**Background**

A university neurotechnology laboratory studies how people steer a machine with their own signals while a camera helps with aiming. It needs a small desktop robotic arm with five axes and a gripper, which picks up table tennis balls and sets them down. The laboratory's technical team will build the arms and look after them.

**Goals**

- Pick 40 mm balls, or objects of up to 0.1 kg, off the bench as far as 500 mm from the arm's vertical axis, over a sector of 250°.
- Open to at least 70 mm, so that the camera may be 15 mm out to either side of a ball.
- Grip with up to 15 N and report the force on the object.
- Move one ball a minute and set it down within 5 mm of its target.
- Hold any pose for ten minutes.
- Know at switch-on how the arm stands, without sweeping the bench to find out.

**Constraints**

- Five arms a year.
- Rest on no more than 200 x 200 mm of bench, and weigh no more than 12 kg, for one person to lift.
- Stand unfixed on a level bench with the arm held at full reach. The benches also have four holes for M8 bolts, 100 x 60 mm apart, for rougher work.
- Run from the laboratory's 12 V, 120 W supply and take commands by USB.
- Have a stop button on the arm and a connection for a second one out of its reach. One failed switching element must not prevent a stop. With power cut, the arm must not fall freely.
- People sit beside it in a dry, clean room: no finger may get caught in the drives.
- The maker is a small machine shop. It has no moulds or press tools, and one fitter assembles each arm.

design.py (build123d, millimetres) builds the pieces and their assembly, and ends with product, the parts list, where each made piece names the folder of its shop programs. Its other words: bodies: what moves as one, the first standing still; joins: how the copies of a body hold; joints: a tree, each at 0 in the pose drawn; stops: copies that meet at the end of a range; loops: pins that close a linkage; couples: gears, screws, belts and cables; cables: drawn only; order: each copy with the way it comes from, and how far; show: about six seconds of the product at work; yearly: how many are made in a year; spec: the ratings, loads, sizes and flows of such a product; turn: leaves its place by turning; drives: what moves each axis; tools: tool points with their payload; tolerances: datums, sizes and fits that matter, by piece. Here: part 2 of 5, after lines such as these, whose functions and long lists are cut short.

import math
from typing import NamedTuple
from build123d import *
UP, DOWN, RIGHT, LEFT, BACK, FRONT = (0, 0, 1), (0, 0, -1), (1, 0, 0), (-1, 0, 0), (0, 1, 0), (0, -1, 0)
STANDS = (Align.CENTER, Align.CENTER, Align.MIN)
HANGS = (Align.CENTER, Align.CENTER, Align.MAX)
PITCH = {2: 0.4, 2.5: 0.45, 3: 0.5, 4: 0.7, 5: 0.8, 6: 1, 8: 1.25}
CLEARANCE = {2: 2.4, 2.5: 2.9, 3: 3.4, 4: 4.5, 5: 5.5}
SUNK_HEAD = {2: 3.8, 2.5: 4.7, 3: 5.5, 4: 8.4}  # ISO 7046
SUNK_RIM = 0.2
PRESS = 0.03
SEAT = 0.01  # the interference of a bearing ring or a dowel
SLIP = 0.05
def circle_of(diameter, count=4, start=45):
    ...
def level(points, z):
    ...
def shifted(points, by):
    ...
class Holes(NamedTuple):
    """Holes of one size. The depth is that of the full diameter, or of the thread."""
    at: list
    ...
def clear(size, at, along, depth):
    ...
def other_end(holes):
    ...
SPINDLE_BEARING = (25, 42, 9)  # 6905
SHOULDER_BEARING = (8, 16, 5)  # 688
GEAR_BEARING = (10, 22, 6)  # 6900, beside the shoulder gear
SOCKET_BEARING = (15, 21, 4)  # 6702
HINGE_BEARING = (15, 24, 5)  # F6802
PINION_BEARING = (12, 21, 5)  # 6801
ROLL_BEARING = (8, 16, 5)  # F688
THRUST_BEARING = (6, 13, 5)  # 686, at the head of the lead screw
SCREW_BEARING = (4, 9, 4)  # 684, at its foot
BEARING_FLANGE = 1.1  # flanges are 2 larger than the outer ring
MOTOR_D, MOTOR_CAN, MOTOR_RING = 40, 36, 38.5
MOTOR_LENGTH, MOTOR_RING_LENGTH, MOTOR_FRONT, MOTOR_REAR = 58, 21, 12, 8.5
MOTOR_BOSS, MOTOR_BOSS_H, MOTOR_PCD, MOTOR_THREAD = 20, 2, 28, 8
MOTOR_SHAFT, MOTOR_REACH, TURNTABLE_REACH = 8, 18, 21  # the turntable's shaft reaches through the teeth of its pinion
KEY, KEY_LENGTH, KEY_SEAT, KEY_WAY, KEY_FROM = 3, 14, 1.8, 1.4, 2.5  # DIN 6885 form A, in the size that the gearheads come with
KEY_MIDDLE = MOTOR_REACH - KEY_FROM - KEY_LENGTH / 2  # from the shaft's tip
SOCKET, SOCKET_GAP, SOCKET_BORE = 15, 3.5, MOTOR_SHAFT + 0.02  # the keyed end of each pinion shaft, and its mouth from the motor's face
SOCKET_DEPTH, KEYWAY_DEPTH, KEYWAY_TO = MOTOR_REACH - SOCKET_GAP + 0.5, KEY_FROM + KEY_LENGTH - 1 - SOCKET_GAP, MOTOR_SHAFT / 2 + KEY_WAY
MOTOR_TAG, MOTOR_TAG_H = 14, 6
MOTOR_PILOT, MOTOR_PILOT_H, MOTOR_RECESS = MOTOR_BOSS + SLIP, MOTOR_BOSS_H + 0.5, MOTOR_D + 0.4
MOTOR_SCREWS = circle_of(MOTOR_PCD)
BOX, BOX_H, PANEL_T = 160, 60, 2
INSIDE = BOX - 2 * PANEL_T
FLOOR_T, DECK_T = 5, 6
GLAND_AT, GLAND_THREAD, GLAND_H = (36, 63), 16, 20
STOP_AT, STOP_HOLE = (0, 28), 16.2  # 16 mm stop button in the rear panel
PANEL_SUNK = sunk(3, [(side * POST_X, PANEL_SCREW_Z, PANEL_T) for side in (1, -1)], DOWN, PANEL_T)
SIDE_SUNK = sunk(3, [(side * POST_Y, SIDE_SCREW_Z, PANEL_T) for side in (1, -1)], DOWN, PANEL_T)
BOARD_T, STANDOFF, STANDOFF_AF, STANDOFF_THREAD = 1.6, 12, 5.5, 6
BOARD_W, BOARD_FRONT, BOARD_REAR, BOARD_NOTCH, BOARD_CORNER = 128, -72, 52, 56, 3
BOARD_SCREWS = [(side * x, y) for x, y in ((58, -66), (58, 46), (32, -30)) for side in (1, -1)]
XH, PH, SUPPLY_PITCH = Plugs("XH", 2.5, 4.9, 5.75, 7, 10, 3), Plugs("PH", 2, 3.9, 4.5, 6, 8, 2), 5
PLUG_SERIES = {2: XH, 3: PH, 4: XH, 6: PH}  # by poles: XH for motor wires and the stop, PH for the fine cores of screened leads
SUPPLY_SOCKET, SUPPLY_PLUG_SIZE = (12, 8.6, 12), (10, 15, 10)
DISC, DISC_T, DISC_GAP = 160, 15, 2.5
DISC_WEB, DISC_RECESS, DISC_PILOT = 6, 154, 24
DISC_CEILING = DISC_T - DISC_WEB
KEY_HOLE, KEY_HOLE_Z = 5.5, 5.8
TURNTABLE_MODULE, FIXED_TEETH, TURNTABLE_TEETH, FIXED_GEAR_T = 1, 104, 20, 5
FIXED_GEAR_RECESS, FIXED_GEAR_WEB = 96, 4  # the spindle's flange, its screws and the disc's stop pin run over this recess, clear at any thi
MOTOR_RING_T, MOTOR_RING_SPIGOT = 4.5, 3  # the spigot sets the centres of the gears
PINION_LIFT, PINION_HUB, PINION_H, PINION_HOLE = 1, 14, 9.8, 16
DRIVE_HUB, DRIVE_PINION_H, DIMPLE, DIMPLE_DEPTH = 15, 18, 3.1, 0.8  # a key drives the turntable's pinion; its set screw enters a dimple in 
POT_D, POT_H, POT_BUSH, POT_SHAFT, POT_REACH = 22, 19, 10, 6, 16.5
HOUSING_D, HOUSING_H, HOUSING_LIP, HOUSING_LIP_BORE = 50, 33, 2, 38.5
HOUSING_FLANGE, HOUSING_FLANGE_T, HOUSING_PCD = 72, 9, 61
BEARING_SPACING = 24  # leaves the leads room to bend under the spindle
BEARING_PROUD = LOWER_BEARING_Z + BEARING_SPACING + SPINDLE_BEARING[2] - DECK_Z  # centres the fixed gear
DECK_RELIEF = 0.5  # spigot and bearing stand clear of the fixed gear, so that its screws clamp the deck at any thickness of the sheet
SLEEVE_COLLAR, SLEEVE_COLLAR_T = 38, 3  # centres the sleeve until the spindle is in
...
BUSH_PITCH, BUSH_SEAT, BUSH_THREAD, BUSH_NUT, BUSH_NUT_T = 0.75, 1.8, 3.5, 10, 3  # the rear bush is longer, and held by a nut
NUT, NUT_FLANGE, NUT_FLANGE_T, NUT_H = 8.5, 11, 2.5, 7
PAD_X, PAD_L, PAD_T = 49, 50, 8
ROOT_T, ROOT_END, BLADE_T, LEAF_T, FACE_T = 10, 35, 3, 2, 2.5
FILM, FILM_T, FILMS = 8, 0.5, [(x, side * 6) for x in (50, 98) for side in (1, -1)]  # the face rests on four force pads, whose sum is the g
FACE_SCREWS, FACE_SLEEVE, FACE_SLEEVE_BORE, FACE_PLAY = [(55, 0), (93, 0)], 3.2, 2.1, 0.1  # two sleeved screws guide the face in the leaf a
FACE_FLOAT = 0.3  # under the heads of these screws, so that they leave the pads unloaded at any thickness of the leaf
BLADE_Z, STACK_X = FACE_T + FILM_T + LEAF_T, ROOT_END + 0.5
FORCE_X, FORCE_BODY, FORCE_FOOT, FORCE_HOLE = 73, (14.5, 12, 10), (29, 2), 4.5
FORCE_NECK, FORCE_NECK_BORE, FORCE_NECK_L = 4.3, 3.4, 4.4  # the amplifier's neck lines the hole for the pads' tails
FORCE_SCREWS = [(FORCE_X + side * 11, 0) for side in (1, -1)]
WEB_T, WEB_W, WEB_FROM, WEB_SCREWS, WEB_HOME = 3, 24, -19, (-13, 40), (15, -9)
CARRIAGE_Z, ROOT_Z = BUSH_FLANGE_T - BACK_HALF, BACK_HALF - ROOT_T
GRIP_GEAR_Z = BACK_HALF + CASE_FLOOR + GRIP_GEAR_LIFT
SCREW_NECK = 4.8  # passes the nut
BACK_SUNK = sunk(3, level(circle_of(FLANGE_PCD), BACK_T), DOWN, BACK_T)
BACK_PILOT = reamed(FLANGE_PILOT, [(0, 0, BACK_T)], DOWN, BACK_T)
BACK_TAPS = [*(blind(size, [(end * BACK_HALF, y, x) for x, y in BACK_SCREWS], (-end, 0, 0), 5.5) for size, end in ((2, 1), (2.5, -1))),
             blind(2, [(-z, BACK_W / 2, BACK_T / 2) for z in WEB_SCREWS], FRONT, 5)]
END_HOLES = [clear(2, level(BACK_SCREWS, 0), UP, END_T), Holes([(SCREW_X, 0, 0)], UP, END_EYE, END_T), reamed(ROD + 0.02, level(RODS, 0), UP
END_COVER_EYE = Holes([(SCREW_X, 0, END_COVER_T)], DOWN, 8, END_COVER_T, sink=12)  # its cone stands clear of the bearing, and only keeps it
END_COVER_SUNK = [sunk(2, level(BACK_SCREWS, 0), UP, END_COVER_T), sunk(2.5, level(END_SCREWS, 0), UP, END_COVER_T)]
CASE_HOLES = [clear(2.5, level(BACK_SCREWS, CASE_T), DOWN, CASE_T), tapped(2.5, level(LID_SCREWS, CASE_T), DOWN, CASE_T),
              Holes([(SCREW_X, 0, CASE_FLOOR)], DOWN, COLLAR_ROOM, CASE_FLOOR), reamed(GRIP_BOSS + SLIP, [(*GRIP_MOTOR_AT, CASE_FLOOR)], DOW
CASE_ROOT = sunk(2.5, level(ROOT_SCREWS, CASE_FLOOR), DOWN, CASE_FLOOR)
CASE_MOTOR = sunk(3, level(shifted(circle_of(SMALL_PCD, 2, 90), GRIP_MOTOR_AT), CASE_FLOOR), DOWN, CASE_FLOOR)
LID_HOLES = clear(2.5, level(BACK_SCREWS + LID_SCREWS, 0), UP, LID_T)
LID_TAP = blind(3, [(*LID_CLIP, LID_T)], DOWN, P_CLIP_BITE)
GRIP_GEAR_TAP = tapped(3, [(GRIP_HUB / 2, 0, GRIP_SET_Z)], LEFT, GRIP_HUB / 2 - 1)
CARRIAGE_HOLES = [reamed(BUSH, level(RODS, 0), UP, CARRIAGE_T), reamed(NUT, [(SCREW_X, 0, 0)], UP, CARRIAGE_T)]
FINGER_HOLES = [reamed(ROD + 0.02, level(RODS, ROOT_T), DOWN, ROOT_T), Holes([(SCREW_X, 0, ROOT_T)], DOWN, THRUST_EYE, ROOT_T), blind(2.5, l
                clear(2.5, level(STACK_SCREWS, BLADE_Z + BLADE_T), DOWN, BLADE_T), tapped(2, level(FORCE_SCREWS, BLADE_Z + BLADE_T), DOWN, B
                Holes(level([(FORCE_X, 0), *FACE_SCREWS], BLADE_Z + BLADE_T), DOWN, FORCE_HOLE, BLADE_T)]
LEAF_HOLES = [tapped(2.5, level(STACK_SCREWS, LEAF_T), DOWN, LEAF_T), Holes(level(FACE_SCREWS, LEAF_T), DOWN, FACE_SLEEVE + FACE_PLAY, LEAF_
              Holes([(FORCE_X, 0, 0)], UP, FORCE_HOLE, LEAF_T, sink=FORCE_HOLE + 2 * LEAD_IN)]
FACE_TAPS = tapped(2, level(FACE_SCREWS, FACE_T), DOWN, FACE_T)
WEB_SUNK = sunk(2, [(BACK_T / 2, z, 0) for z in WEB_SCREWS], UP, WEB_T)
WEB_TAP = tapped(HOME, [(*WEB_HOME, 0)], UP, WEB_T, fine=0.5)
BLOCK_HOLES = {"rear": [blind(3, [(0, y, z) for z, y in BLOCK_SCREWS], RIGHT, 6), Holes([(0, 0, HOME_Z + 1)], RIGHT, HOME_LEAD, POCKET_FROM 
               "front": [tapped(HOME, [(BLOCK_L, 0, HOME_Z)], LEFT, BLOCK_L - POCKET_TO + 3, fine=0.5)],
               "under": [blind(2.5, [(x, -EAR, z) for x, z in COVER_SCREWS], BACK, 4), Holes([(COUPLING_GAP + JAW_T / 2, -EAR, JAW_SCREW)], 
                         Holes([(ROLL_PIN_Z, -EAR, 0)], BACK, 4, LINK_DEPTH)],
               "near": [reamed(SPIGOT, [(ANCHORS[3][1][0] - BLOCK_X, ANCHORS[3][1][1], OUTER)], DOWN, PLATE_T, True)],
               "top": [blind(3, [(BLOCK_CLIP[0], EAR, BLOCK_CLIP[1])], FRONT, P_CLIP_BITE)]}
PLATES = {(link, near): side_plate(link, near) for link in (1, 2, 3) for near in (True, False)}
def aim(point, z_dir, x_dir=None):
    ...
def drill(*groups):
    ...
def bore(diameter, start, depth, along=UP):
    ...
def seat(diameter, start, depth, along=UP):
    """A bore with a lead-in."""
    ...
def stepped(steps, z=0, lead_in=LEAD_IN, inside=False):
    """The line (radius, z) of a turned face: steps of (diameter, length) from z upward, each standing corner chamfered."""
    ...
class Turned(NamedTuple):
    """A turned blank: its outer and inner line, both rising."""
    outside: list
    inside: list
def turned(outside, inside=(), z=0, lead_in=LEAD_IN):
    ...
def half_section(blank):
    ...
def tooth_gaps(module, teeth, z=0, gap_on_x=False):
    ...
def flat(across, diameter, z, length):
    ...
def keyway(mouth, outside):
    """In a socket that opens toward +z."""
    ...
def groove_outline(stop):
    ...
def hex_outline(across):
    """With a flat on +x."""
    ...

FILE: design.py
def make_deck():
    with BuildPart() as deck:
        Box(INSIDE, INSIDE, DECK_T, align=STANDS)
        Hole(HOUSING_D / 2 + 0.2)
        drill(DECK_HOLES, DECK_SUNK, DECK_TAPS)
    return deck.part


def panel(width, screws, opening=None):
    with BuildPart() as sheet:
        Box(width, BOX_H, PANEL_T, align=(Align.CENTER, Align.MIN, Align.MIN))
        if opening:
            with Locations(opening):
                Hole(STOP_HOLE / 2)
        drill(screws)
    return sheet.part


def make_front_panel():
    return panel(INSIDE, PANEL_SUNK)


def make_rear_panel():
    return panel(INSIDE, PANEL_SUNK, STOP_AT)


def make_side_panel():
    return panel(BOX, SIDE_SUNK)


def make_controller_board():
    with BuildPart() as board:
        with BuildSketch() as outline:
            with Locations((0, (BOARD_FRONT + BOARD_REAR) / 2)):
                Rectangle(BOARD_W, BOARD_REAR - BOARD_FRONT)
            with Locations((0, BOARD_REAR / 2)):
                SlotCenterToCenter(BOARD_REAR, BOARD_NOTCH, rotation=90, mode=Mode.SUBTRACT)
            fillet(outline.vertices().filter_by(lambda v: abs(v.Y) > BOARD_NOTCH / 2 + 1), BOARD_CORNER)
            with Locations(*BOARD_SCREWS):
                Circle(3.2 / 2, mode=Mode.SUBTRACT)
        extrude(amount=BOARD_T)
    return board.part


def round_nosed(width, tail):
    """Round about the origin, and square at x = tail."""
    with BuildSketch() as outline:
        Circle(width / 2)
        Rectangle(tail, width, align=(Align.MIN, Align.CENTER))
    return outline.sketch


def make_sensor_board():
    boss_x, boss_y = HINGE_SHELL_SCREWS[0]
    room = SHELL_BOSS + 2 * SHELL_GAP
    with BuildPart() as board:
        with BuildSketch() as outline:
            add(round_nosed(SENSOR_W, SENSOR_TAIL))
            with Locations((boss_x + room / 2, boss_y - room / 2)):  # notch for a boss of the cap
                Rectangle(room + SHELL_SLIDE, SENSOR_W, align=(Align.MAX, Align.MIN), mode=Mode.SUBTRACT)
            fillet(outline.vertices().filter_by(lambda v: v.X > 1), 1.5)
            with Locations(*SENSOR_POSTS):
                Circle(SENSOR_HOLE / 2, mode=Mode.SUBTRACT)
        extrude(amount=BOARD_T)
    return board.part


def sensor_cap(tail, screws, over_hinge=False):
    """It hangs under z = 0, the face that it is screwed to."""
    with BuildPart() as shell:
        with BuildSketch() as outline:
            add(round_nosed(SHELL_W, tail))
            fillet(outline.vertices().group_by(Axis.X)[-1], SHELL_CORNER)
        extrude(amount=-SHELL_ROOM - SHELL_WALL)
        fillet(shell.edges().group_by(Axis.Z)[0], SHELL_WALL)
        with BuildSketch() as room:
            add(outline.sketch)
            offset(amount=-SHELL_WALL)
        extrude(amount=-SHELL_ROOM, mode=Mode.SUBTRACT)
        for z in (SHELL_PLAY - SENSOR_LIFT, -SENSOR_LIFT - BOARD_T - SHELL_PLAY - SHELL_LEDGE):  # a ledge on each side of the board
            with BuildSketch(Plane.XY.offset(z)):
                add(room.sketch)
                with Locations((SHELL_SLIDE - SHELL_GAP - SENSOR_W / 2, 0)):
                    Rectangle(SHELL_W, SHELL_W, align=(Align.MAX, Align.CENTER), mode=Mode.INTERSECT)
            extrude(amount=SHELL_LEDGE)
        with Locations(*screws):
            Cylinder(SHELL_BOSS / 2, SHELL_ROOM + SHELL_WALL, align=HANGS)
        drill(clear(2.5, level(screws, 0), DOWN, SHELL_FOOT), Holes(level(screws, -SHELL_FOOT), DOWN, SHELL_WELL, SHELL_ROOM))
        with Locations((SHELL_LEAD_X, -SHELL_W / 2, 0)):
            Box(SHELL_LEAD_W, 3 * SHELL_WALL, SHELL_ROOM - SHELL_WALL, align=HANGS, mode=Mode.SUBTRACT)
        if over_hinge:
            with Locations((SHELL_NOSE_TO, 0, 0)):
                Box(2 * SHELL_W, 2 * SHELL_W, CAP_T + SHELL_NOSE_GAP, align=(Align.MAX, Align.CENTER, Align.MAX), mode=Mode.SUBTRACT)
    return shell.part


def make_shoulder_sensor_cap():
    return sensor_cap(SHOULDER_SHELL_TAIL, SHOULDER_SHELL_SCREWS)


def make_hinge_sensor_cap():
    return sensor_cap(HINGE_SHELL_TAIL, HINGE_SHELL_SCREWS, True)


# Turntable
HOUSING_BLANK = turned([(HOUSING_D, HOUSING_H - DECK_T - HOUSING_FLANGE_T), (HOUSING_FLANGE, HOUSING_FLANGE_T), (HOUSING_D, DECK_T - DECK_RELIEF)],
                       [(HOUSING_LIP_BORE, HOUSING_LIP), (SPINDLE_BEARING[1] - SEAT, HOUSING_H - HOUSING_LIP - DECK_RELIEF)])
SPACER_L = BEARING_SPACING - SPINDLE_BEARING[2]
SPACER_BLANK = turned([(SPINDLE_BEARING[1] - 0.2, SPACER_L)], [(HOUSING_LIP_BORE, SPACER_L)])
SLEEVE_END = (SPINDLE_SHOULDER - 0.5, (SPACER_L - SLEEVE_COLLAR_T) / 2)
SLEEVE_BLANK = turned([SLEEVE_END, (SLEEVE_COLLAR, SLEEVE_COLLAR_T), SLEEVE_END], [(SPINDLE_BEARING[0] + 2 * SLIP, SPACER_L)])  # takes the nut's force past the balls; faced to the spacer's length
JOURNAL_L = BEARING_SPACING + SPINDLE_BEARING[2]
SPINDLE_BLANK = turned([(SPINDLE_BEARING[0], SPINDLE_THREAD), (SPINDLE_BEARING[0] - 2.4, 2.5), (SPINDLE_BEARING[0], JOURNAL_L - 2.5),
                        (SPINDLE_SHOULDER, SPINDLE_SEAT - SPINDLE_FLANGE_T - SPINDLE_THREAD - JOURNAL_L), (SPINDLE_FLANGE, SPINDLE_FLANGE_T), (DISC_PILOT - SLIP, DISC_WEB - 0.5)],
                       [(SPINDLE_BORE, SPINDLE_SEAT + DISC_WEB - 0.5)], lead_in=0.5)
FIXED_GEAR_BLANK = turned([(TURNTABLE_MODULE * (FIXED_TEETH + 2), FIXED_GEAR_T)],
                          [(SPINDLE_BEARING[1], BEARING_PROUD + DECK_RELIEF), (HOUSING_LIP_BORE, FIXED_GEAR_WEB - BEARING_PROUD - DECK_RELIEF),
                           (FIXED_GEAR_RECESS, FIXED_GEAR_T - FIXED_GEAR_WEB)])
DISC_BLANK = turned([(DISC, DISC_T)], [(DISC_RECESS, DISC_CEILING), (DISC_PILOT, DISC_WEB)], lead_in=0.8)
MOTOR_RING_BLANK = turned([(MOTOR_D, MOTOR_RING_T), (MOTOR_BOSS - 0.02, MOTOR_RING_SPIGOT)],
                          [(MOTOR_PILOT, MOTOR_PILOT_H), (PINION_HOLE, MOTOR_RING_T + MOTOR_RING_SPIGOT - MOTOR_PILOT_H)])
TURNTABLE_PINION_BLANK, POT_PINION_BLANK = (turned([(TURNTABLE_MODULE * (TURNTABLE_TEETH + 2), FIXED_GEAR_T), (hub, height - FIXED_GEAR_T)], [(shaft + 0.02, height)])
                                            for shaft, hub, height in ((MOTOR_SHAFT, DRIVE_HUB, DRIVE_PINION_H), (POT_SHAFT, PINION_HUB, PINION_H)))


def lathe_piece(blank, *holes):
    with BuildPart() as piece:
        revolve(half_section(blank), Axis.Z)
        drill(*holes)
    return piece.part


def spur_gear(blank, module, teeth, z, width, *holes, gap_on_x=False):
    with BuildPart() as gear:
        revolve(half_section(blank), Axis.Z)
        drill(*holes)
        extrude(tooth_gaps(module, teeth, z, gap_on_x), width, UP, mode=Mode.SUBTRACT)
    return gear.part


def make_bearing_housing():
    return lathe_piece(HOUSING_BLANK, HOUSING_TAPS)


def make_bearing_spacer():
    return lathe_piece(SPACER_BLANK)


def make_spindle_sleeve():
    return lathe_piece(SLEEVE_BLANK)


def make_spindle():
    return lathe_piece(SPINDLE_BLANK, SPINDLE_TAPS)


def make_fixed_gear():
    return spur_gear(FIXED_GEAR_BLANK, TURNTABLE_MODULE, FIXED_TEETH, 0, FIXED_GEAR_T, FIXED_GEAR_SUNK, FIXED_GEAR_STUDS, FIXED_GEAR_PINS, gap_on_x=True)


def make_turntable():
    return lathe_piece(DISC_BLANK, DISC_SPINDLE, DISC_CHEEKS, DISC_MOTOR, DISC_PINION, DISC_POT, DISC_KEY, DISC_ACCESS, DISC_PIN, DISC_POST, DISC_CLIP_TAP)

def make_clip_post():
    with BuildPart() as post:
        Box(CLIP_POST_T, CLIP_POST_L, CLIP_POST_H, align=STANDS)
        drill(*CLIP_POST_TAPS)
    return post.part


def make_motor_ring():
    return lathe_piece(MOTOR_RING_BLANK, MOTOR_RING_HOLES)


def make_turntable_pinion():
    with BuildPart() as pinion:
        revolve(half_section(TURNTABLE_PINION_BLANK), Axis.Z)
        drill(DRIVE_PINION_TAP)
        Box(KEYWAY_TO, KEY, DRIVE_PINION_H, align=(Align.MIN, Align.CENTER, Align.MIN), mode=Mode.SUBTRACT)
        extrude(tooth_gaps(TURNTABLE_MODULE, TURNTABLE_TEETH), FIXED_GEAR_T, UP, mode=Mode.SUBTRACT)
    return pinion.part


def make_potentiometer_pinion():
    return spur_gear(POT_PINION_BLANK, TURNTABLE_MODULE, TURNTABLE_TEETH, 0, FIXED_GEAR_T, PINION_TAP)


# Shoulder
SPOOL_TAIL = CHEEK_Y + CHEEK_T + CAP_T + HOLDER_H  # its magnet stands as far out as those of elbow and wrist
SPOOL_BLANK = turned([(GEAR_BEARING[0] - 0.2, SPOOL_TAIL - CHEEK_Y - GEAR_BEARING[2]), (GEAR_BEARING[0], GEAR_BEARING[2]), (GEAR_PILOT - 0.02, SHOULDER_GEAR_T + CHEEK_Y - INNER),
                      (SPOOL, SPOOL_T), (SPOOL_WAIST, 2 * INNER - 2 * SPOOL_T - SHOULDER_GEAR_T), (SPOOL, SPOOL_T), (SPOOL_PILOT - 0.02, CHEEK_Y - INNER),
                      (SHOULDER_BEARING[0], SHOULDER_BEARING[2])], z=-SPOOL_TAIL)
SHOULDER_GEAR_BLANK = turned([(SHOULDER_TIP, SHOULDER_GEAR_T)], [(GEAR_PILOT, SHOULDER_GEAR_T)])
SHOULDER_PINION_END = -CHEEK_Y - PINION_BEARING[2]


def shoulder_pinion_blank(stock=0):
    """stock: left on the diameter of both journals, which are ground after the teeth are hardened."""
    return turned([(PINION_BEARING[0] + stock, PINION_BEARING[2]), (PINION_STEP, SHOULDER_PINION_Z + CHEEK_Y), (SHOULDER_PINION_TIP, SHOULDER_PINION_T),
                   (PINION_NECK, PINION_COLLAR_Z - SHOULDER_PINION_Z - SHOULDER_PINION_T), (SHOULDER_PINION_TIP, CHEEK_Y - PINION_FLOAT - PINION_COLLAR_Z),
                   (SOCKET + stock, SHOULDER_SOCKET_Z - CHEEK_Y + PINION_FLOAT)],
                  [(0, SHOULDER_SOCKET_Z - SOCKET_DEPTH - SHOULDER_PINION_END), (SOCKET_BORE, SOCKET_DEPTH)], SHOULDER_PINION_END, 0.2)


def cheek_outline():
    with BuildSketch() as outline:
        Circle(CHEEK_R)
        Rectangle(2 * CHEEK_R, CHEEK_H, align=(Align.CENTER, Align.MAX))
        Rectangle(CHEEK_W, 2 * CHEEK_H, mode=Mode.INTERSECT)
    return outline.sketch


def make_near_cheek():
    """The inner face lies on z = 0."""
    with BuildPart() as plate:
        extrude(cheek_outline(), CHEEK_T, UP)
        Hole(CHEEK_EYE / 2)
        seat(SHOULDER_BEARING[1] - SEAT, (0, 0, 0), SHOULDER_BEARING[2])
        seat(MOTOR_PILOT, (0, -SHOULDER_CENTRES, CHEEK_T), CHEEK_T, DOWN)
        seat(SOCKET_SEAT, (0, -SHOULDER_CENTRES, 0), SOCKET_BEARING[2])
        drill(CHEEK_TAPS, CHEEK_SUNK)
    return plate.part


def make_far_cheek():
    """The inner face lies on z = 0."""
    with BuildPart() as plate:
        extrude(cheek_outline(), CHEEK_T, UP)
        Hole(FAR_EYE / 2)
        seat(GEAR_BEARING[1] - SEAT, (0, 0, 0), GEAR_BEARING[2])
        bore(PINION_EYE, (0, -SHOULDER_CENTRES, 0), CHEEK_T)
        seat(PINION_BEARING[1] - SEAT, (0, -SHOULDER_CENTRES, 0), PINION_BEARING[2])
        extrude(groove_outline(SHOULDER_STOP), SHOULDER_STOP.depth, UP, mode=Mode.SUBTRACT)
        drill(CHEEK_TAPS, CHEEK_SENSOR, CHEEK_SHELL, CHEEK_GUARD)
    return plate.part


def make_shoulder_spool():
    with BuildPart() as spool:
        revolve(half_section(SPOOL_BLANK), Axis.Z)
        bore(MAGNET_POCKET, (0, 0, -SPOOL_TAIL), MAGNET_T)
        drill(*SPOOL_TAPS)
    return spool.part


def make_shoulder_gear():
    return spur_gear(SHOULDER_GEAR_BLANK, SHOULDER_MODULE, SHOULDER_TEETH, 0, SHOULDER_GEAR_T, *SHOULDER_GEAR_HOLES)


def make_shoulder_pinion():
    with BuildPart() as pinion:
        revolve(half_section(shoulder_pinion_blank()), Axis.Z)
        keyway(SHOULDER_SOCKET_Z, SHOULDER_PINION_TIP)
        extrude(tooth_gaps(SHOULDER_MODULE, SHOULDER_PINION_TEETH, SHOULDER_PINION_Z), SHOULDER_PINION_T, UP, mode=Mode.SUBTRACT)
    return pinion.part


def make_mesh_guard():
    with BuildPart() as guard:
        with BuildSketch():
            with Locations((0, MESH_GUARD_TOP)):
                RectangleRounded(MESH_GUARD_W, MESH_GUARD_TOP - MESH_GUARD_FOOT, 1, align=(Align.CENTER, Align.MAX))
            Circle(SHOULDER_TIP / 2 + MESH_GUARD_GAP, mode=Mode.SUBTRACT)
            with Locations((0, -SHOULDER_CENTRES)):
                Circle(SHOULDER_PINION_TIP / 2 + MESH_GUARD_GAP, mode=Mode.SUBTRACT)
        extrude(amount=MESH_GUARD_T)
        drill(MESH_GUARD_TAPS)
    return guard.part


SENSOR_SPIGOT_H = BOARD_T - 0.2
SENSOR_POST_BLANK = turned([(SPIGOT + PRESS, SPIGOT_L), (SENSOR_POST, SENSOR_LIFT), (SENSOR_HOLE - 0.02, SENSOR_SPIGOT_H)], z=-SPIGOT_L, lead_in=0.2)
SENSOR_POST_CLEAR = Holes([(0, 0, SENSOR_LIFT + SENSOR_SPIGOT_H)], DOWN, 2.6, SENSOR_SPIGOT_H)
HOLDER_BLANK = turned([(HOLDER_PILOT, HOLDER_PILOT_L - 0.2), (HOLDER, HOLDER_H)], z=0.2 - HOLDER_PILOT_L, lead_in=0.2)


def make_sensor_spacer():
    return lathe_piece(SENSOR_POST_BLANK, SENSOR_POST_CLEAR, SENSOR_POST_TAP)


def make_magnet_holder():
    with BuildPart() as holder:
        revolve(half_section(HOLDER_BLANK), Axis.Z)
        bore(MAGNET_POCKET, (0, 0, HOLDER_H), MAGNET_T, DOWN)
    return holder.part


# Links
def plate_outline(plate):
    with BuildSketch() as outline:
        with BuildLine():
            Polyline((0, -EAR), *plate.end, (0, EAR))
            ThreePointArc((0, EAR), (-EAR, 0), (0, -EAR))
        make_face()
        for x, y, d in plate.cut:
            with Locations((x, y)):
                Circle(d / 2, mode=Mode.SUBTRACT)
    return outline.sketch


def link_plate(link, near):
    with BuildPart() as plate:
        extrude(plate_outline(PLATES[link, near]), PLATE_T, UP)
        drill(*PLATES[link, near].holes)
    return plate.part


def make_upper_arm_near_plate():
    return link_plate(1, True)


def make_upper_arm_far_plate():
    return link_plate(1, False)


def make_forearm_near_plate():
    return link_plate(2, True)


def make_forearm_far_plate():
    return link_plate(2, False)


def make_hand_near_plate():
    return link_plate(3, True)


def make_hand_far_plate():
    return link_plate(3, False)


def clamp_outline():
    with BuildSketch() as outline:
        RectangleRounded(CLAMP_W, CLAMP_L, 1.5)
    return outline.sketch


def make_wire_clamp():
    with BuildPart() as clamp:
        extrude(clamp_outline(), CLAMP_T, UP)
        Box(CLAMP_W, CLAMP_GROOVE, CLAMP_GROOVE_H, align=STANDS, mode=Mode.SUBTRACT)
        drill(CLAMP_SUNK)
    return clamp.part


def make_bundle_clip():
    with BuildPart() as clip:
        with BuildSketch():
            with BuildLine():
                FilletPolyline(*shifted(CLIP_LINE, (0, CLIP_T / 2)), radius=CLIP_RADII)
            trace(line_width=CLIP_T)
        extrude(amount=CLIP_W / 2, both=True)
        drill(clear(2, [(x, 0, 0) for x in CLIP_SCREWS], BACK, CLIP_T))
    return clip.part


CHAIN_SPACER_BLANK = turned([(SPIGOT + PRESS, SPIGOT_L), (6, CHAIN_SPACER), (CHAIN_SLEEVE, CHAIN_SLEEVE_L)], z=-SPIGOT_L, lead_in=0.2)
CHAIN_SPACER_CLEAR = Holes([(0, 0, CHAIN_SPACER + CHAIN_SLEEVE_L)], DOWN, CHAIN_SLEEVE_BORE, CHAIN_SLEEVE_L)


def make_chain_spacer():
    return lathe_piece(CHAIN_SPACER_BLANK, CHAIN_SPACER_CLEAR, CHAIN_SPACER_TAP)


# Elbow and wrist
HINGE_SHAFT_BLANK = turned([(HINGE_BEARING[0], HINGE_SHAFT_END - WHEEL_FRONT), (HINGE_COLLAR, HINGE_LANDS[0]), (HINGE_WAIST, WHEEL_FRONT + BEARING_FACE - sum(HINGE_LANDS)),
                            (HINGE_COLLAR, HINGE_LANDS[1]), (HINGE_BEARING[0], HINGE_SHAFT_END - BEARING_FACE)], z=-HINGE_SHAFT_END, lead_in=0.5)
CAP_BLANK = turned([(CAP_BOSS, OUTER - CAP_FROM), (LINK_DEPTH, CAP_T)],
                   [(HINGE_BEARING[0] + SLIP, HINGE_SHAFT_END - CAP_FROM), (0, OUTER - HINGE_SHAFT_END + CAP_T)], z=CAP_FROM - OUTER, lead_in=0.2)


def hinge_outline():
    return round_nosed(LINK_DEPTH, HINGE_LENGTH)


def lead_way_outline():
    with BuildSketch(Plane.XY.offset(INNER)) as outline:
        SlotCenterPoint(tuple((a + b) / 2 for a, b in zip(WRIST_LEAD, LEAD_WAY_END)), WRIST_LEAD, LEAD_WAY_W)
    return outline.sketch


def make_hinge_housing():
    with BuildPart() as housing:
        extrude(hinge_outline(), HINGE_NOSE, both=True)
        with BuildSketch():  # lands for the side plates
            Polygon(*PLATE_END, (HINGE_LENGTH, -EAR), (HINGE_LENGTH, EAR), align=None)
        extrude(amount=INNER, both=True)
        with Locations((HINGE_FORK, 0, 0)):
            Box(HINGE_FORK + EAR, LINK_DEPTH, FORK_W, align=(Align.MAX, Align.CENTER, Align.CENTER), mode=Mode.SUBTRACT)
        for side in (1, -1):
            bore(HINGE_RECESS, (0, 0, side * HINGE_NOSE), BEARING_FLANGE, (0, 0, -side))
            seat(HINGE_BEARING[1] - SEAT, (0, 0, side * (HINGE_NOSE - BEARING_FLANGE)), HINGE_BEARING[2], (0, 0, -side))
        bore(HINGE_BORE, (HINGE_FORK, 0, 0), WRIST_FACE - HINGE_FORK, RIGHT)
        seat(PINION_BEARING[1] - SEAT, (HINGE_FORK, 0, 0), PINION_BEARING[2], RIGHT)
        bore(MOTOR_RECESS, (WRIST_FACE, 0, 0), HINGE_LENGTH - WRIST_FACE, RIGHT)
        seat(HINGE_BOSS_ROOM, (WRIST_FACE, 0, 0), MOTOR_PILOT_H, LEFT)
        extrude(lead_way_outline(), LEAD_WAY_DEPTH, DOWN, mode=Mode.SUBTRACT)
        with Locations(Pos(0, EAR, HINGE_NOSE - GUARD_RELIEF) * Rot(45, 0, 0)):  # bevel under the bend of the guard's tab
            Box(3 * HINGE_LENGTH, PLATE_T, PLATE_T, align=(Align.CENTER, Align.MIN, Align.MIN), mode=Mode.SUBTRACT)
        drill(*HINGE_SIDE_TAPS[1], *HINGE_SIDE_TAPS[-1], *HINGE_GUARD_TAPS, HINGE_DOWEL_HOLES, HINGE_MOTOR_HOLES)
    return housing.part


GUARD_FRONT_END, GUARD_BACK_END = GUARD_SCREW[0] + GUARD_TAB / 2, GUARD_BACK[0] + GUARD_EAR / 2
GUARD_HOLES = [clear(2.5, level([GUARD_SCREW], HINGE_NOSE + GUARD_T), DOWN, GUARD_T), clear(2.5, [(x, y - GUARD_T, z) for x, y, z in HINGE_GUARD_TAPS[1].at], BACK, GUARD_T)]


def make_hinge_guard():
    """It is cut back where the next link's motor comes close."""
    with BuildPart() as guard:
        with BuildSketch():
            with BuildLine():
                Line((GUARD_FRONT_END, EAR + GUARD_T / 2), (0, EAR + GUARD_T / 2))
                CenterArc((0, 0), EAR + GUARD_T / 2, 90, 180)
                Line((0, -EAR - GUARD_T / 2), (GUARD_BACK_END, -EAR - GUARD_T / 2))
            trace(line_width=GUARD_T)
        extrude(amount=GUARD_HALF, both=True)
        with Locations((GUARD_END, 0, 0)):
            Box(LINK_DEPTH, 2 * LINK_DEPTH, 2 * (GUARD_HALF - GUARD_EAR), align=(Align.MIN, Align.CENTER, Align.CENTER), mode=Mode.SUBTRACT)
            Box(LINK_DEPTH, LINK_DEPTH, GUARD_HALF, align=(Align.MIN, Align.MIN, Align.MAX), mode=Mode.SUBTRACT)
        with BuildSketch(Plane.YZ.offset(GUARD_SCREW[0])):
            with BuildLine():
                FilletPolyline((EAR + GUARD_T / 2, GUARD_HALF - 1), (EAR + GUARD_T / 2, HINGE_NOSE + GUARD_T / 2), (GUARD_SCREW[1], HINGE_NOSE + GUARD_T / 2), radius=1.5 * GUARD_T)
            trace(line_width=GUARD_T)
        extrude(amount=GUARD_TAB / 2, both=True)
        with Locations((*GUARD_SCREW, HINGE_NOSE)):
            Cylinder(GUARD_TAB / 2, GUARD_T, arc_size=180, rotation=(0, 0, 180), align=(Align.CENTER, Align.MIN, Align.MIN))
        drill(*GUARD_HOLES)
    return guard.part


def make_hinge_shaft():
    return lathe_piece(HINGE_SHAFT_BLANK, *HINGE_SHAFT_TAPS, *HINGE_SHAFT_DOWELS, HINGE_SHAFT_PIN)


def make_hinge_cap():
    with BuildPart() as cap:
        revolve(half_section(CAP_BLANK), Axis.Z)
        bore(HOLDER_PILOT + SLIP, (0, 0, CAP_T), HOLDER_PILOT_L, DOWN)
        drill(CAP_OUTER, CAP_INNER, CAP_DOWEL_HOLES)
    return cap.part


def pinion_shaft_blank(face):
    """z is measured from the hinge's axis."""
    length = face - SOCKET_GAP - BEVEL_FRONT
    body = face - SOCKET_GAP - HINGE_FORK - PINION_BEARING[2]
    waist = body - SOCKET_DEPTH - 2 * PINION_LAND
    steps = [(SOCKET, PINION_LAND), (PINION_WAIST, waist), (SOCKET, SOCKET_DEPTH + PINION_LAND)] if waist > 0 else [(SOCKET, body)]
    return turned([(BEVEL_STUB, HINGE_FORK - BEVEL_FRONT), (PINION_BEARING[0] + SEAT, PINION_BEARING[2]), *steps], [(0, length - SOCKET_DEPTH), (SOCKET_BORE, SOCKET_DEPTH)], z=BEVEL_FRONT)


def pinion_shaft(face):
    with BuildPart() as shaft:
        revolve(half_section(pinion_shaft_blank(face)), Axis.Z)
        with BuildSketch(Plane.XY.offset(BEVEL_FRONT)):
            Circle(BEVEL_STUB)
            add(hex_outline(BEVEL_HEX - 0.02), mode=Mode.SUBTRACT)
        extrude(amount=HINGE_FORK - BEVEL_FRONT, mode=Mode.SUBTRACT)
        keyway(face - SOCKET_GAP, SOCKET)
    return shaft.part


def make_elbow_pinion_shaft():
    return pinion_shaft(ELBOW_FACE)


def make_wrist_pinion_shaft():
    return pinion_shaft(WRIST_FACE)


def bulkhead_outline():
    with BuildSketch() as outline:
        Rectangle(2 * INNER, LINK_DEPTH)
    return outline.sketch


def make_motor_mount():
    with BuildPart() as mount:
        extrude(bulkhead_outline(), MOUNT_T, UP)
        seat(MOTOR_PILOT, (0, 0, MOUNT_T), MOUNT_T, DOWN)
        drill(MOUNT_HOLES, *MOUNT_TAPS, MOUNT_DOWEL_HOLES)
    return mount.part


# Roll
COUPLING_BLANK = turned([(COUPLING, COUPLING_L - 0.6), (COUPLING_NOSE, 0.6)], [(COUPLING_PILOT, JAW_T), (ROLL_BEARING[0] + 0.02, COUPLING_L - JAW_T)], lead_in=0.2)
SHOULDER_L = LINK_3 - BLOCK_X - BLOCK_L - BEARING_FLANGE - FLANGE_T
ROLL_SPINDLE_BLANK = turned([(ROLL_BEARING[0], ROLL_SPINDLE_L - FLANGE_T - SHOULDER_L), (COUPLING_NOSE, SHOULDER_L), (FLANGE, FLANGE_T - 2.2), (FLANGE - 2 * FLANGE_GROOVE, 1),
                             (FLANGE, 1.2), (FLANGE_PILOT - SLIP, FLANGE_PILOT_H)], z=-ROLL_SPINDLE_L, lead_in=0.2)


def make_roll_motor_plate():
    with BuildPart() as plate:
        extrude(bulkhead_outline(), ROLL_PLATE_T, UP)
        drill(*ROLL_PLATE_HOLES, other_end(ROLL_PLATE_HOLES[2]), *ROLL_PLATE_TAPS)
    return plate.part


def block_outline():
    with BuildSketch(Plane.YZ) as outline:
        Rectangle(LINK_DEPTH, 2 * OUTER)
    return outline.sketch


def roll_groove():
    return aim((BLOCK_L, 0, 0), RIGHT, FRONT) * groove_outline(ROLL_STOP)


def make_roll_block():
    with BuildPart() as block:
        extrude(block_outline(), BLOCK_L, RIGHT)
        bore(BLOCK_ROOM, (0, 0, 0), BLOCK_ROOM_L, RIGHT)
        seat(ROLL_BEARING[1] - SEAT, (BLOCK_ROOM_L, 0, 0), ROLL_BEARING[2], RIGHT)
        seat(ROLL_BEARING[1] - SEAT, (BLOCK_L, 0, 0), BLOCK_L, LEFT)
        with BuildSketch(Plane.XZ.offset(EAR)):  # pockets for lightness and for the home switch
            with Locations(*[((POCKET_FROM + POCKET_TO) / 2, side * POCKET_Z) for side in (1, -1)]):
                SlotOverall(POCKET_TO - POCKET_FROM, POCKET_W)
        extrude(amount=-POCKET_DEPTH, mode=Mode.SUBTRACT)
        extrude(roll_groove(), ROLL_STOP.depth, LEFT, mode=Mode.SUBTRACT)
        drill(*(holes for face in BLOCK_HOLES.values() for holes in face))
    return block.part


def make_roll_cover():
    with BuildPart() as cover:
        with BuildSketch():
            with Locations((BLOCK_L / 2, 0)):
                RectangleRounded(BLOCK_L, 2 * OUTER - 2, 2)
            with Locations(*COVER_SCREWS):
                Circle(CLEARANCE[2.5] / 2, mode=Mode.SUBTRACT)
        extrude(amount=COVER_T)
    return cover.part


def jaw_slit_outline():
    """The slit beside the jaw, with the seat of the motor's shaft in its other wall."""
    with BuildSketch() as outline:
        Circle(SMALL_SHAFT / 2)
        with Locations((JAW_FACE, 0)):
            Rectangle(SMALL_SHAFT, SMALL_SHAFT, align=(Align.MIN, Align.CENTER), mode=Mode.SUBTRACT)
        with Locations((JAW_FACE - JAW_SLIT / 2, JAW_HINGE)):
            SlotOverall(COUPLING, JAW_SLIT, rotation=90)
    return outline.sketch


def jaw_seat_outline():
    with BuildSketch() as outline:
        with Locations((-JAW_SEAT, JAW_SCREW - JAW_SEAT)):
            RectangleRounded(JAW_SEAT_W, COUPLING / 2 + JAW_SEAT_R, JAW_SEAT_R, align=(Align.MAX, Align.MIN))
    return outline.sketch


def make_roll_coupling():
    with BuildPart() as coupling:
        revolve(half_section(COUPLING_BLANK), Axis.Z)
        for outline in (jaw_slit_outline(), jaw_seat_outline()):
            extrude(outline, JAW_T, UP, mode=Mode.SUBTRACT)
        with Locations((JAW_FACE - JAW_SLIT, 0, JAW_T)):  # frees the jaw from the body
            Box(COUPLING, COUPLING, JAW_CUT, align=(Align.MIN, Align.CENTER, Align.MIN), mode=Mode.SUBTRACT)
        drill(*JAW_HOLES, COUPLING_PIN)
    return coupling.part


def make_roll_spindle():
    return lathe_piece(ROLL_SPINDLE_BLANK, FLANGE_TAPS, FLANGE_PIN, ROLL_SPINDLE_PIN)


# Gripper
GRIP_GEAR_BLANK = turned([(GRIP_MODULE * (GRIP_TEETH + 2), GRIP_GEAR_T), (GRIP_HUB, GRIP_GEAR_H - GRIP_GEAR_T)], [(SMALL_SHAFT + 0.02, GRIP_GEAR_H)], lead_in=0.2)
THRUST_Z, SCREW_SHOULDER = BACK_HALF - THRUST_SEAT, -BACK_HALF - END_LIP - SCREW_PLAY  # the foot of the upper bearing, and the top of the lower
SCREW_TOP, SCREW_FOOT, THREAD_FROM, THREAD_TO = GRIP_GEAR_Z + GRIP_GEAR_H, -BACK_HALF - END_T - END_COVER_T, 0.4 - BACK_HALF, ROOT_Z
FOOT_NUT_Z, STUB_RELIEF, STUB_RELIEF_L, THREAD_RELIEF_L = SCREW_SHOULDER - SCREW_BEARING[2], 1.8, 1.2, 3

LEAD_SCREW_BLANK = turned([(SCREW_STUB, FOOT_NUT_Z - SCREW_FOOT), (STUB_RELIEF, STUB_RELIEF_L), (SCREW_BEARING[0], SCREW_BEARING[2] - STUB_RELIEF_L), (SCREW_NECK, THREAD_FROM - SCREW_SHOULDER),
                           (LEAD_SCREW, THREAD_TO - THREAD_FROM), (SCREW_NECK, THREAD_RELIEF_L), (THRUST_BEARING[0], THRUST_Z + THRUST_BEARING[2] - THREAD_TO - THREAD_RELIEF_L),
                           (SCREW_COLLAR, GRIP_GEAR_Z - THRUST_Z - THRUST_BEARING[2]), (SMALL_SHAFT, GRIP_GEAR_H)], z=SCREW_FOOT, lead_in=0.15)
FACE_SLEEVE_L = FILM_T + LEAF_T + FACE_FLOAT
FACE_SLEEVE_BLANK = turned([(FACE_SLEEVE, FACE_SLEEVE_L)], [(FACE_SLEEVE_BORE, FACE_SLEEVE_L)], lead_in=0.1)
BUSH_BLANK = turned([(BUSH_FLANGE, BUSH_FLANGE_T), (BUSH + PRESS, CARRIAGE_T + 1)], [(ROD + SLIP, BUSH_FLANGE_T + CARRIAGE_T + 1)], lead_in=0.2)
REAR_BUSH_L = BUSH_FLANGE_T + CARRIAGE_T + BUSH_THREAD
REAR_BUSH_BLANK = turned([(BUSH_FLANGE, BUSH_FLANGE_T), (BUSH - 0.02, BUSH_SEAT), (BUSH - 1.4 * BUSH_PITCH, CARRIAGE_T - BUSH_SEAT), (BUSH - 0.02, BUSH_THREAD)], [(ROD + SLIP, REAR_BUSH_L)], lead_in=0.2)
NUT_BLANK = turned([(NUT_FLANGE, NUT_FLANGE_T), (NUT + PRESS, NUT_H - NUT_FLANGE_T)], [(LEAD_SCREW, NUT_H)], lead_in=0.2)


def back_outline():
    with BuildSketch() as outline:
        Rectangle(2 * BACK_HALF, BACK_W)
    return outline.sketch


def make_back_plate():
    """Its length lies along x, with the gear case's end at -x."""
    with BuildPart() as plate:
        extrude(back_outline(), BACK_T, UP)
        drill(BACK_PILOT, other_end(BACK_PILOT), BACK_SUNK, *BACK_TAPS)
    return plate.part


def end_outline():
    with BuildSketch() as outline:
        Rectangle(GRIPPER_DEPTH, BACK_W, align=(Align.MIN, Align.CENTER))
    return outline.sketch


def make_end_plate():
    with BuildPart() as plate:
        extrude(end_outline(), END_T)
        seat(SCREW_BEARING[1] + SEAT, (SCREW_X, 0, 0), END_T - END_LIP)
        drill(*END_HOLES, other_end(END_HOLES[2]))
    return plate.part


def make_end_cover():
    with BuildPart() as cover:
        extrude(end_outline(), END_COVER_T)
        drill(END_COVER_EYE, *END_COVER_SUNK)
    return cover.part


def case_outline():
    with BuildSketch() as outline:
        with Locations((GRIPPER_DEPTH / 2, GRIP_MOTOR_AT[1])):
            Circle(GRIPPER_DEPTH / 2)
            Rectangle(GRIPPER_DEPTH, CASE_FAR - GRIP_MOTOR_AT[1], align=(Align.CENTER, Align.MIN))
        fillet(outline.vertices().group_by(Axis.Y)[-1], CASE_CORNER)
    return outline.sketch


def make_gear_case():
    with BuildPart() as case:
        extrude(case_outline(), CASE_T, UP)
        for x, y in CASE_POCKETS:
            bore(CASE_POCKET, (x, y, CASE_FLOOR), CASE_T - CASE_FLOOR)
        drill(*CASE_HOLES, CASE_ROOT, CASE_MOTOR)
    return case.part


def make_gear_case_lid():
    with BuildPart() as lid:
        extrude(case_outline(), LID_T, UP)
        for x, y in CASE_POCKETS:
            bore(CASE_POCKET, (x, y, 0), LID_T - LID_ROOF)
        drill(LID_HOLES, LID_TAP)
    return lid.part


def make_grip_gear():
    return spur_gear(GRIP_GEAR_BLANK, GRIP_MODULE, GRIP_TEETH, 0, GRIP_GEAR_T, GRIP_GEAR_TAP)


def make_lead_screw():
    with BuildPart() as screw:
        revolve(half_section(LEAD_SCREW_BLANK), Axis.Z)
        flat(SMALL_FLAT, SMALL_SHAFT, GRIP_GEAR_Z + GRIP_GEAR_T, GRIP_GEAR_H - GRIP_GEAR_T)
    return screw.part


def make_guide_bush():
    return lathe_piece(BUSH_BLANK)


def make_rear_guide_bush():
    return lathe_piece(REAR_BUSH_BLANK)


def make_lead_nut():
    return lathe_piece(NUT_BLANK)


def finger_outline(heel, tip=FINGER_TIP):
    with BuildSketch() as outline:
        with Locations((heel, 0)):
            Rectangle(tip - heel, FINGER_W, align=(Align.MIN, Align.CENTER))
        if tip == FINGER_TIP:
            chamfer(outline.vertices().group_by(Axis.X)[-1], FINGER_CHAMFER)
    return outline.sketch


def make_moving_finger():
    with BuildPart() as finger:
        extrude(finger_outline(FINGER_HEEL), CARRIAGE_T)
        drill(*CARRIAGE_HOLES)
    return finger.part


def make_finger_pad():
    with BuildPart() as pad:
        Box(PAD_L, FINGER_W, PAD_T, align=(Align.MIN, Align.CENTER, Align.MIN))
    return pad.part


def make_fixed_finger():
    with BuildPart() as finger:
        extrude(finger_outline(FINGER_HEEL, ROOT_END), ROOT_T)
        extrude(Pos(0, 0, BLADE_Z) * finger_outline(FINGER_HEEL), BLADE_T)
        seat(THRUST_BEARING[1] + SEAT, (SCREW_X, 0, ROOT_T), THRUST_SEAT, DOWN)
        drill(*FINGER_HOLES, other_end(FINGER_HOLES[0]))
    return finger.part


def make_finger_leaf():
    with BuildPart() as leaf:
        extrude(finger_outline(STACK_X), LEAF_T)
        drill(*LEAF_HOLES)
    return leaf.part


def make_finger_face():
    with BuildPart() as face:
        extrude(finger_outline(STACK_X), FACE_T)
        drill(FACE_TAPS)
    return face.part


def make_face_sleeve():
    return lathe_piece(FACE_SLEEVE_BLANK)


def make_switch_web():
    with BuildPart() as web:
        with Locations((0, WEB_FROM)):
            Box(WEB_W, BACK_HALF - WEB_FROM, WEB_T, align=Align.MIN)
        drill(WEB_SUNK, WEB_TAP)
    return web.part


# Bought parts
def tube(outside, inside, height, z=0):
    with BuildPart() as ring:
        with Locations((0, 0, z)):
            Cylinder(outside / 2, height, align=STANDS)
        if inside:
            Hole(inside / 2)
    return ring.part


def pin(d, length):
    return lathe_piece(turned([(d, length)], lead_in=0.1 * d))


def slotted_pin(d, length, wall):
    with BuildPart() as spring_pin:
        Cylinder(d / 2, length)
        chamfer(spring_pin.edges().filter_by(GeomType.CIRCLE), wall / 2)
        Hole(d / 2 - wall)
        Box(0.6 * wall, d, length, align=(Align.CENTER, Align.MAX, Align.CENTER), mode=Mode.SUBTRACT)
    return spring_pin.part


def inner_ring(size):
    d, outside, width = size
    return tube(d + 0.32 * (outside - d), d, width)


def outer_ring(size, flanged=False):
    d, outside, width = size
    steps = [(outside + 2, BEARING_FLANGE), (outside, width - BEARING_FLANGE)] if flanged else [(outside, width)]
    return lathe_piece(Turned(stepped(steps, lead_in=0.2), stepped([(d + 0.32 * (outside - d) + 0.4, width)], lead_in=0)))


def screw(kind, d, length):
    """kind: sunk (ISO 7046, cross), slotted (ISO 2009), cheese (ISO 1207), pan (ISO 7045), cap (ISO 4762), button (ISO 7380), hex (ISO 4017), set (ISO 4026)."""
    sunk_head = kind in ("sunk", "slotted")
    head, height = (SUNK_HEAD[d], 0) if sunk_head else {"cheese": (1.8 * d, 0.72 * d), "pan": (5.6 if d == 3 else 2 * d, 0.8 * d), "cap": (1.5 * d + (0.8 if d == 2 else 1), d),
                                                        "button": (1.9 * d, 0.55 * d), "hex": (1.6 * d, 0.7 * d), "set": (d, 0)}[kind]
    with BuildPart() as part:
        Cylinder(d / 2, length, align=HANGS)
        chamfer(part.edges().group_by(Axis.Z)[0], 0.12 * d)
        if sunk_head:
            Cylinder(head / 2, SUNK_RIM, align=HANGS)
            with Locations((0, 0, -SUNK_RIM)):
                Cone(d / 2, head / 2, (head - d) / 2, align=HANGS)
        elif kind == "hex":
            with BuildSketch():
                RegularPolygon(head / 2, 6, major_radius=False)
            extrude(amount=height)
        elif height:
            Cylinder(head / 2, height, align=STANDS)
            fillet(part.edges().group_by(Axis.Z)[-1], height * {"pan": 0.55, "button": 0.85}.get(kind, 0.1))
        if kind != "hex":
            with BuildSketch(Plane.XY.offset(height)):
                if kind in ("slotted", "cheese"):
                    Rectangle(head, 0.25 * d)
                elif kind in ("sunk", "pan"):
                    Rectangle(d, 0.22 * d)
                    Rectangle(0.22 * d, d)
                else:
                    RegularPolygon(d * {"cap": 0.4, "button": 0.32, "set": 0.25}[kind], 6, major_radius=False)
            extrude(amount=-d * (0.25 if kind in ("slotted", "cheese") else 0.42), mode=Mode.SUBTRACT)
    return part.part


def hexagon(across, height, hole):
    with BuildPart() as nut:
        with BuildSketch():
            RegularPolygon(across / 2, 6, major_radius=False)
            Circle(hole / 2, mode=Mode.SUBTRACT)
        extrude(amount=height)
    return nut.part


def make_standoff():
    undercut = 1.5 * PITCH[3]
    with BuildPart() as standoff:
        Cylinder(0.59 * STANDOFF_AF, STANDOFF, align=STANDS)
        chamfer(standoff.edges().filter_by(GeomType.CIRCLE), 0.08 * STANDOFF_AF)
        with BuildSketch():
            RegularPolygon(STANDOFF_AF / 2, 6, major_radius=False, rotation=30)
        extrude(amount=STANDOFF, mode=Mode.INTERSECT)
        bore(3, (0, 0, STANDOFF), STANDOFF_THREAD, DOWN)
        Cylinder(3 / 2 - 0.65 * PITCH[3], undercut, align=HANGS)
        with Locations((0, 0, -undercut)):
            Cylinder(3 / 2, STANDOFF_THREAD - undercut, align=HANGS)
        chamfer(standoff.edges().group_by(Axis.Z)[0], 0.6 * PITCH[3])
    return standoff.part


def make_key():
    with BuildPart() as key:
        with BuildSketch(Plane.YZ):
            SlotOverall(KEY_LENGTH, KEY, rotation=90)
        extrude(amount=KEY)
    return key.part


def make_keyed_shaft(reach, *holes):
    with BuildPart() as shaft:
        revolve(half_section(turned([(MOTOR_SHAFT, reach + MOTOR_THREAD)], z=-MOTOR_THREAD)), Axis.Z)
        with BuildSketch(Plane.YZ.offset(MOTOR_SHAFT / 2 - KEY_SEAT)):
            with Locations((0, reach - KEY_MIDDLE)):
                SlotOverall(KEY_LENGTH, KEY, rotation=90)
        extrude(amount=KEY, mode=Mode.SUBTRACT)
        drill(*holes)
    return shaft.part


def make_turntable_motor_shaft():
    """The dimple is drilled through the pinion's tapped hole."""
    return make_keyed_shaft(TURNTABLE_REACH, Holes([(-MOTOR_SHAFT / 2, 0, DISC_T + MOTOR_RING_T - KEY_HOLE_Z)], RIGHT, DIMPLE, DIMPLE_DEPTH))


def make_gland():
    with BuildPart() as gland:
        Cylinder(GLAND_THREAD / 2, FLOOR_T + 1, align=HANGS)
        Cylinder(GLAND_THREAD / 2, GLAND_H, align=STANDS)
        with BuildSketch(Plane.XY, Plane.XY.offset(GLAND_H / 2 - 2)):
            RegularPolygon(19 / 2, 6, major_radius=False)
        extrude(amount=5)
        Hole(10 / 2)
    return gland.part


def make_grommet(hole):
    with BuildPart() as grommet:
        revolve(half_section(turned([(hole + 1, LINING), (hole, PLATE_T), (hole + 1, LINING)], [(hole - 2 * LINING, PLATE_T + 2 * LINING)], -LINING, 0)), Axis.Z)
    return grommet.part


def make_plug(poles):
    series = PLUG_SERIES[poles]
    row = series.pitch * (poles - 1)
    with BuildPart() as plug:  # a keyed plug and its board socket as one
        Box(row + series.ends, series.width, series.socket_h, align=STANDS)
        Box(row + 0.7 * series.ends, 0.7 * series.width, series.height, align=STANDS)
    return plug.part


def make_sensor_plug():
    """Its pins stand on the origin; the lead leaves along x."""
    row = 5 * PH.pitch
    with BuildPart() as plug:  # a keyed plug and its board socket as one
        with Locations((-SENSOR_SOCKET_BACK, 0, SENSOR_PLUG_H / 2)):
            Box(SENSOR_SOCKET_L, row + PH.ends, SENSOR_PLUG_H, align=(Align.MIN, Align.CENTER, Align.CENTER))
            Box(SENSOR_PLUG_L, row + 0.7 * PH.ends, 0.7 * PH.width, align=(Align.MIN, Align.CENTER, Align.CENTER))
    return plug.part


def make_power_plug():
    with BuildPart() as plug:  # a screw-terminal plug and its board socket as one
        Box(*SUPPLY_SOCKET, align=STANDS)
        with Locations((0, 0, SUPPLY_SOCKET[2])):
            Box(*SUPPLY_PLUG_SIZE, align=STANDS)
    return plug.part


def make_roll_motor_plug():
    with BuildPart() as plug:  # a keyed plug and its socket as one
        Box(*ROLL_MOTOR_PLUG, align=STANDS)
    return plug.part


def make_p_clip(size):
    """Its screw stands on the origin; the leads run along x."""
    with BuildPart() as clip:
        with BuildSketch():
            Circle(size.width / 2)
            Rectangle(size.width, size.reach, align=(Align.CENTER, Align.MIN))
        extrude(amount=2 * P_CLIP_T)
        Hole(size.hole / 2)
        with Locations((0, size.reach, size.radius)):
            Cylinder(size.radius, size.width, rotation=(0, 90, 0))
            Cylinder(size.bore / 2, size.width, rotation=(0, 90, 0), mode=Mode.SUBTRACT)
    return clip.part


def make_gearhead(length):
    with BuildPart() as head:
        revolve(half_section(turned([(MOTOR_D, MOTOR_REAR), (MOTOR_CAN, length - MOTOR_REAR - MOTOR_FRONT), (MOTOR_D, MOTOR_FRONT), (MOTOR_BOSS, MOTOR_BOSS_H)], z=-length)), Axis.Z)
        bore(MOTOR_SHAFT + 0.1, (0, 0, MOTOR_BOSS_H), MOTOR_BOSS_H + MOTOR_THREAD, DOWN)
        for x, y in MOTOR_SCREWS:
            bore(3, (x, y, 0), MOTOR_THREAD, DOWN)
        with Locations((MOTOR_D / 2, 0, 0)):
            Box(6, 5, 6, align=HANGS, mode=Mode.SUBTRACT)  # recess for a tie screw
    return head.part


def make_ring_gear(length):
    return tube(MOTOR_D, MOTOR_CAN, length - MOTOR_REAR - MOTOR_FRONT, MOTOR_REAR - length)


def make_motor_can():
    """From the gearhead's rear at z = 0 downward, with its bare rear shaft and two tags."""
    with BuildPart() as can:
        revolve(half_section(turned([(3.2, 3), (7, 5), (MOTOR_CAN, MOTOR_LENGTH - 5), (MOTOR_CAN - 3, 3)], z=-MOTOR_LENGTH - 6)), Axis.Z)
        with Locations((0, MOTOR_TAG, 2 - MOTOR_LENGTH), (0, -MOTOR_TAG, 2 - MOTOR_LENGTH)):
            Box(4, 0.8, MOTOR_TAG_H + 2, align=HANGS)
        with Locations((0, MOTOR_CAN / 2, -15), (0, -MOTOR_CAN / 2, -15)):
            Box(3, 2, 3, mode=Mode.SUBTRACT)  # magnet stakes
    return can.part


def make_motor_end_bell():
    with BuildPart() as bell:
        revolve(half_section(turned([(MOTOR_RING, MOTOR_RING_LENGTH)], z=-MOTOR_LENGTH)), Axis.Z)
        bore(MOTOR_CAN + 0.2, (0, 0, 2 - MOTOR_LENGTH), MOTOR_RING_LENGTH)
        with BuildSketch(Plane.XY.offset(-MOTOR_LENGTH)):
            Circle(14.5)
            Rectangle(MOTOR_CAN, 22, mode=Mode.INTERSECT)
        extrude(amount=-3)
        with BuildSketch(Plane.XY.offset(-MOTOR_LENGTH - 3)):  # vents
            with GridLocations(20, 6.6, 2, 2):
                SlotOverall(4, 1.4)
            with GridLocations(19, 15, 2, 2), Locations((0, 0)):
                Circle(1)
            with Locations((8.5, 0), (-8.5, 0), (12, 0), (-12, 0)):
                Circle(1)
            with GridLocations(11, 17.5, 2, 2):
                Rectangle(1.4, 2.2)
            with GridLocations(1, 19, 1, 2):
                Rectangle(5, 1.4)
        extrude(amount=2, mode=Mode.SUBTRACT)
        bore(7, (0, 0, 0), MOTOR_LENGTH + 3, DOWN)
        with Locations((0, MOTOR_TAG, -MOTOR_LENGTH), (0, -MOTOR_TAG, -MOTOR_LENGTH)):
            Box(6, 3, 4, mode=Mode.SUBTRACT)
    return bell.part


def motor_shaft(d, across, reach, inside):
    with BuildPart() as shaft:
        revolve(half_section(turned([(d, reach + inside)], z=-inside)), Axis.Z)
        flat(across, d, 3, reach)
    return shaft.part


def small_gearhead(d, length, boss, angle):
    with BuildPart() as head:
        revolve(half_section(turned([(d, 2.5), (d - 0.8, 0.5), (d, length - 3), (boss, MOTOR_BOSS_H)], z=-length)), Axis.Z)  # the groove is the seam of its rear plate
        bore(SMALL_SHAFT + 0.1, (0, 0, MOTOR_BOSS_H), MOTOR_BOSS_H + SMALL_THREAD, DOWN)
        for x, y in circle_of(SMALL_PCD, 2, angle):
            bore(3, (x, y, 0), SMALL_THREAD, DOWN)
    return head.part


def make_roll_motor():
    with BuildPart() as motor:
        revolve(half_section(turned([(ROLL_MOTOR - 3, ROLL_ENCODER), (ROLL_MOTOR - 0.6, ROLL_MOTOR_LENGTH - ROLL_HEAD - ROLL_ENCODER)], z=-ROLL_MOTOR_LENGTH)), Axis.Z)
        with Locations((0, 0, ROLL_BOARD_Z)):
            Box(ROLL_PLUG_R + ROLL_MOTOR_PLUG[0] / 2, ROLL_MOTOR_PLUG[1], BOARD_T, align=(Align.MIN, Align.CENTER, Align.MIN))
    return motor.part


def make_grip_motor():
    end = -GRIP_HEAD_L - GRIP_CAN_L - GRIP_BELL_L
    with BuildPart() as motor:
        revolve(half_section(turned([(GRIP_CAN - 3, GRIP_BELL_L - 2.5), (GRIP_CAN - 1, 2.5), (GRIP_CAN, GRIP_CAN_L)], z=end, lead_in=0.6)), Axis.Z)
        with Locations((GRIP_TAG, 0, end), (-GRIP_TAG, 0, end)):
            Box(0.8, 3, MOTOR_TAG_H, align=HANGS)
        with Locations((0, 0, -GRIP_HEAD_L - 2)), PolarLocations(GRIP_CAN / 2, 6):
            Box(1.2, 2.5, 1.5, mode=Mode.SUBTRACT)  # stakes
    return motor.part


def make_potentiometer():
    with BuildPart() as pot:
        revolve(half_section(turned([(POT_BUSH, DISC_WEB), (POT_D, POT_H)], [(POT_SHAFT + 0.1, DISC_WEB + 4), (0, POT_H - 4)], z=-DISC_WEB)), Axis.Z)
        with Locations(*[(0, POT_D / 2, z) for z in (5, 10, 15)]):
            Box(0.6, 7, 2.5)
    return pot.part


def make_home_switch():
    return lathe_piece(turned([(HOME, HOME_L)], z=-HOME_L))


def make_force_amplifier():
    with BuildPart() as sensor:
        Box(*FORCE_BODY, align=STANDS)
        fillet(sensor.edges().group_by(Axis.Z)[-1], 1)
        with BuildSketch():
            RectangleRounded(FORCE_FOOT[0], FORCE_BODY[1], 4)
            with Locations(*shifted(FORCE_SCREWS, (-FORCE_X, 0))):
                Circle(CLEARANCE[2] / 2, mode=Mode.SUBTRACT)
        extrude(amount=FORCE_FOOT[1])
        Cylinder(FORCE_NECK / 2, FORCE_NECK_L, align=HANGS)
        bore(FORCE_NECK_BORE, (0, 0, 0), FORCE_NECK_L, DOWN)
    return sensor.part
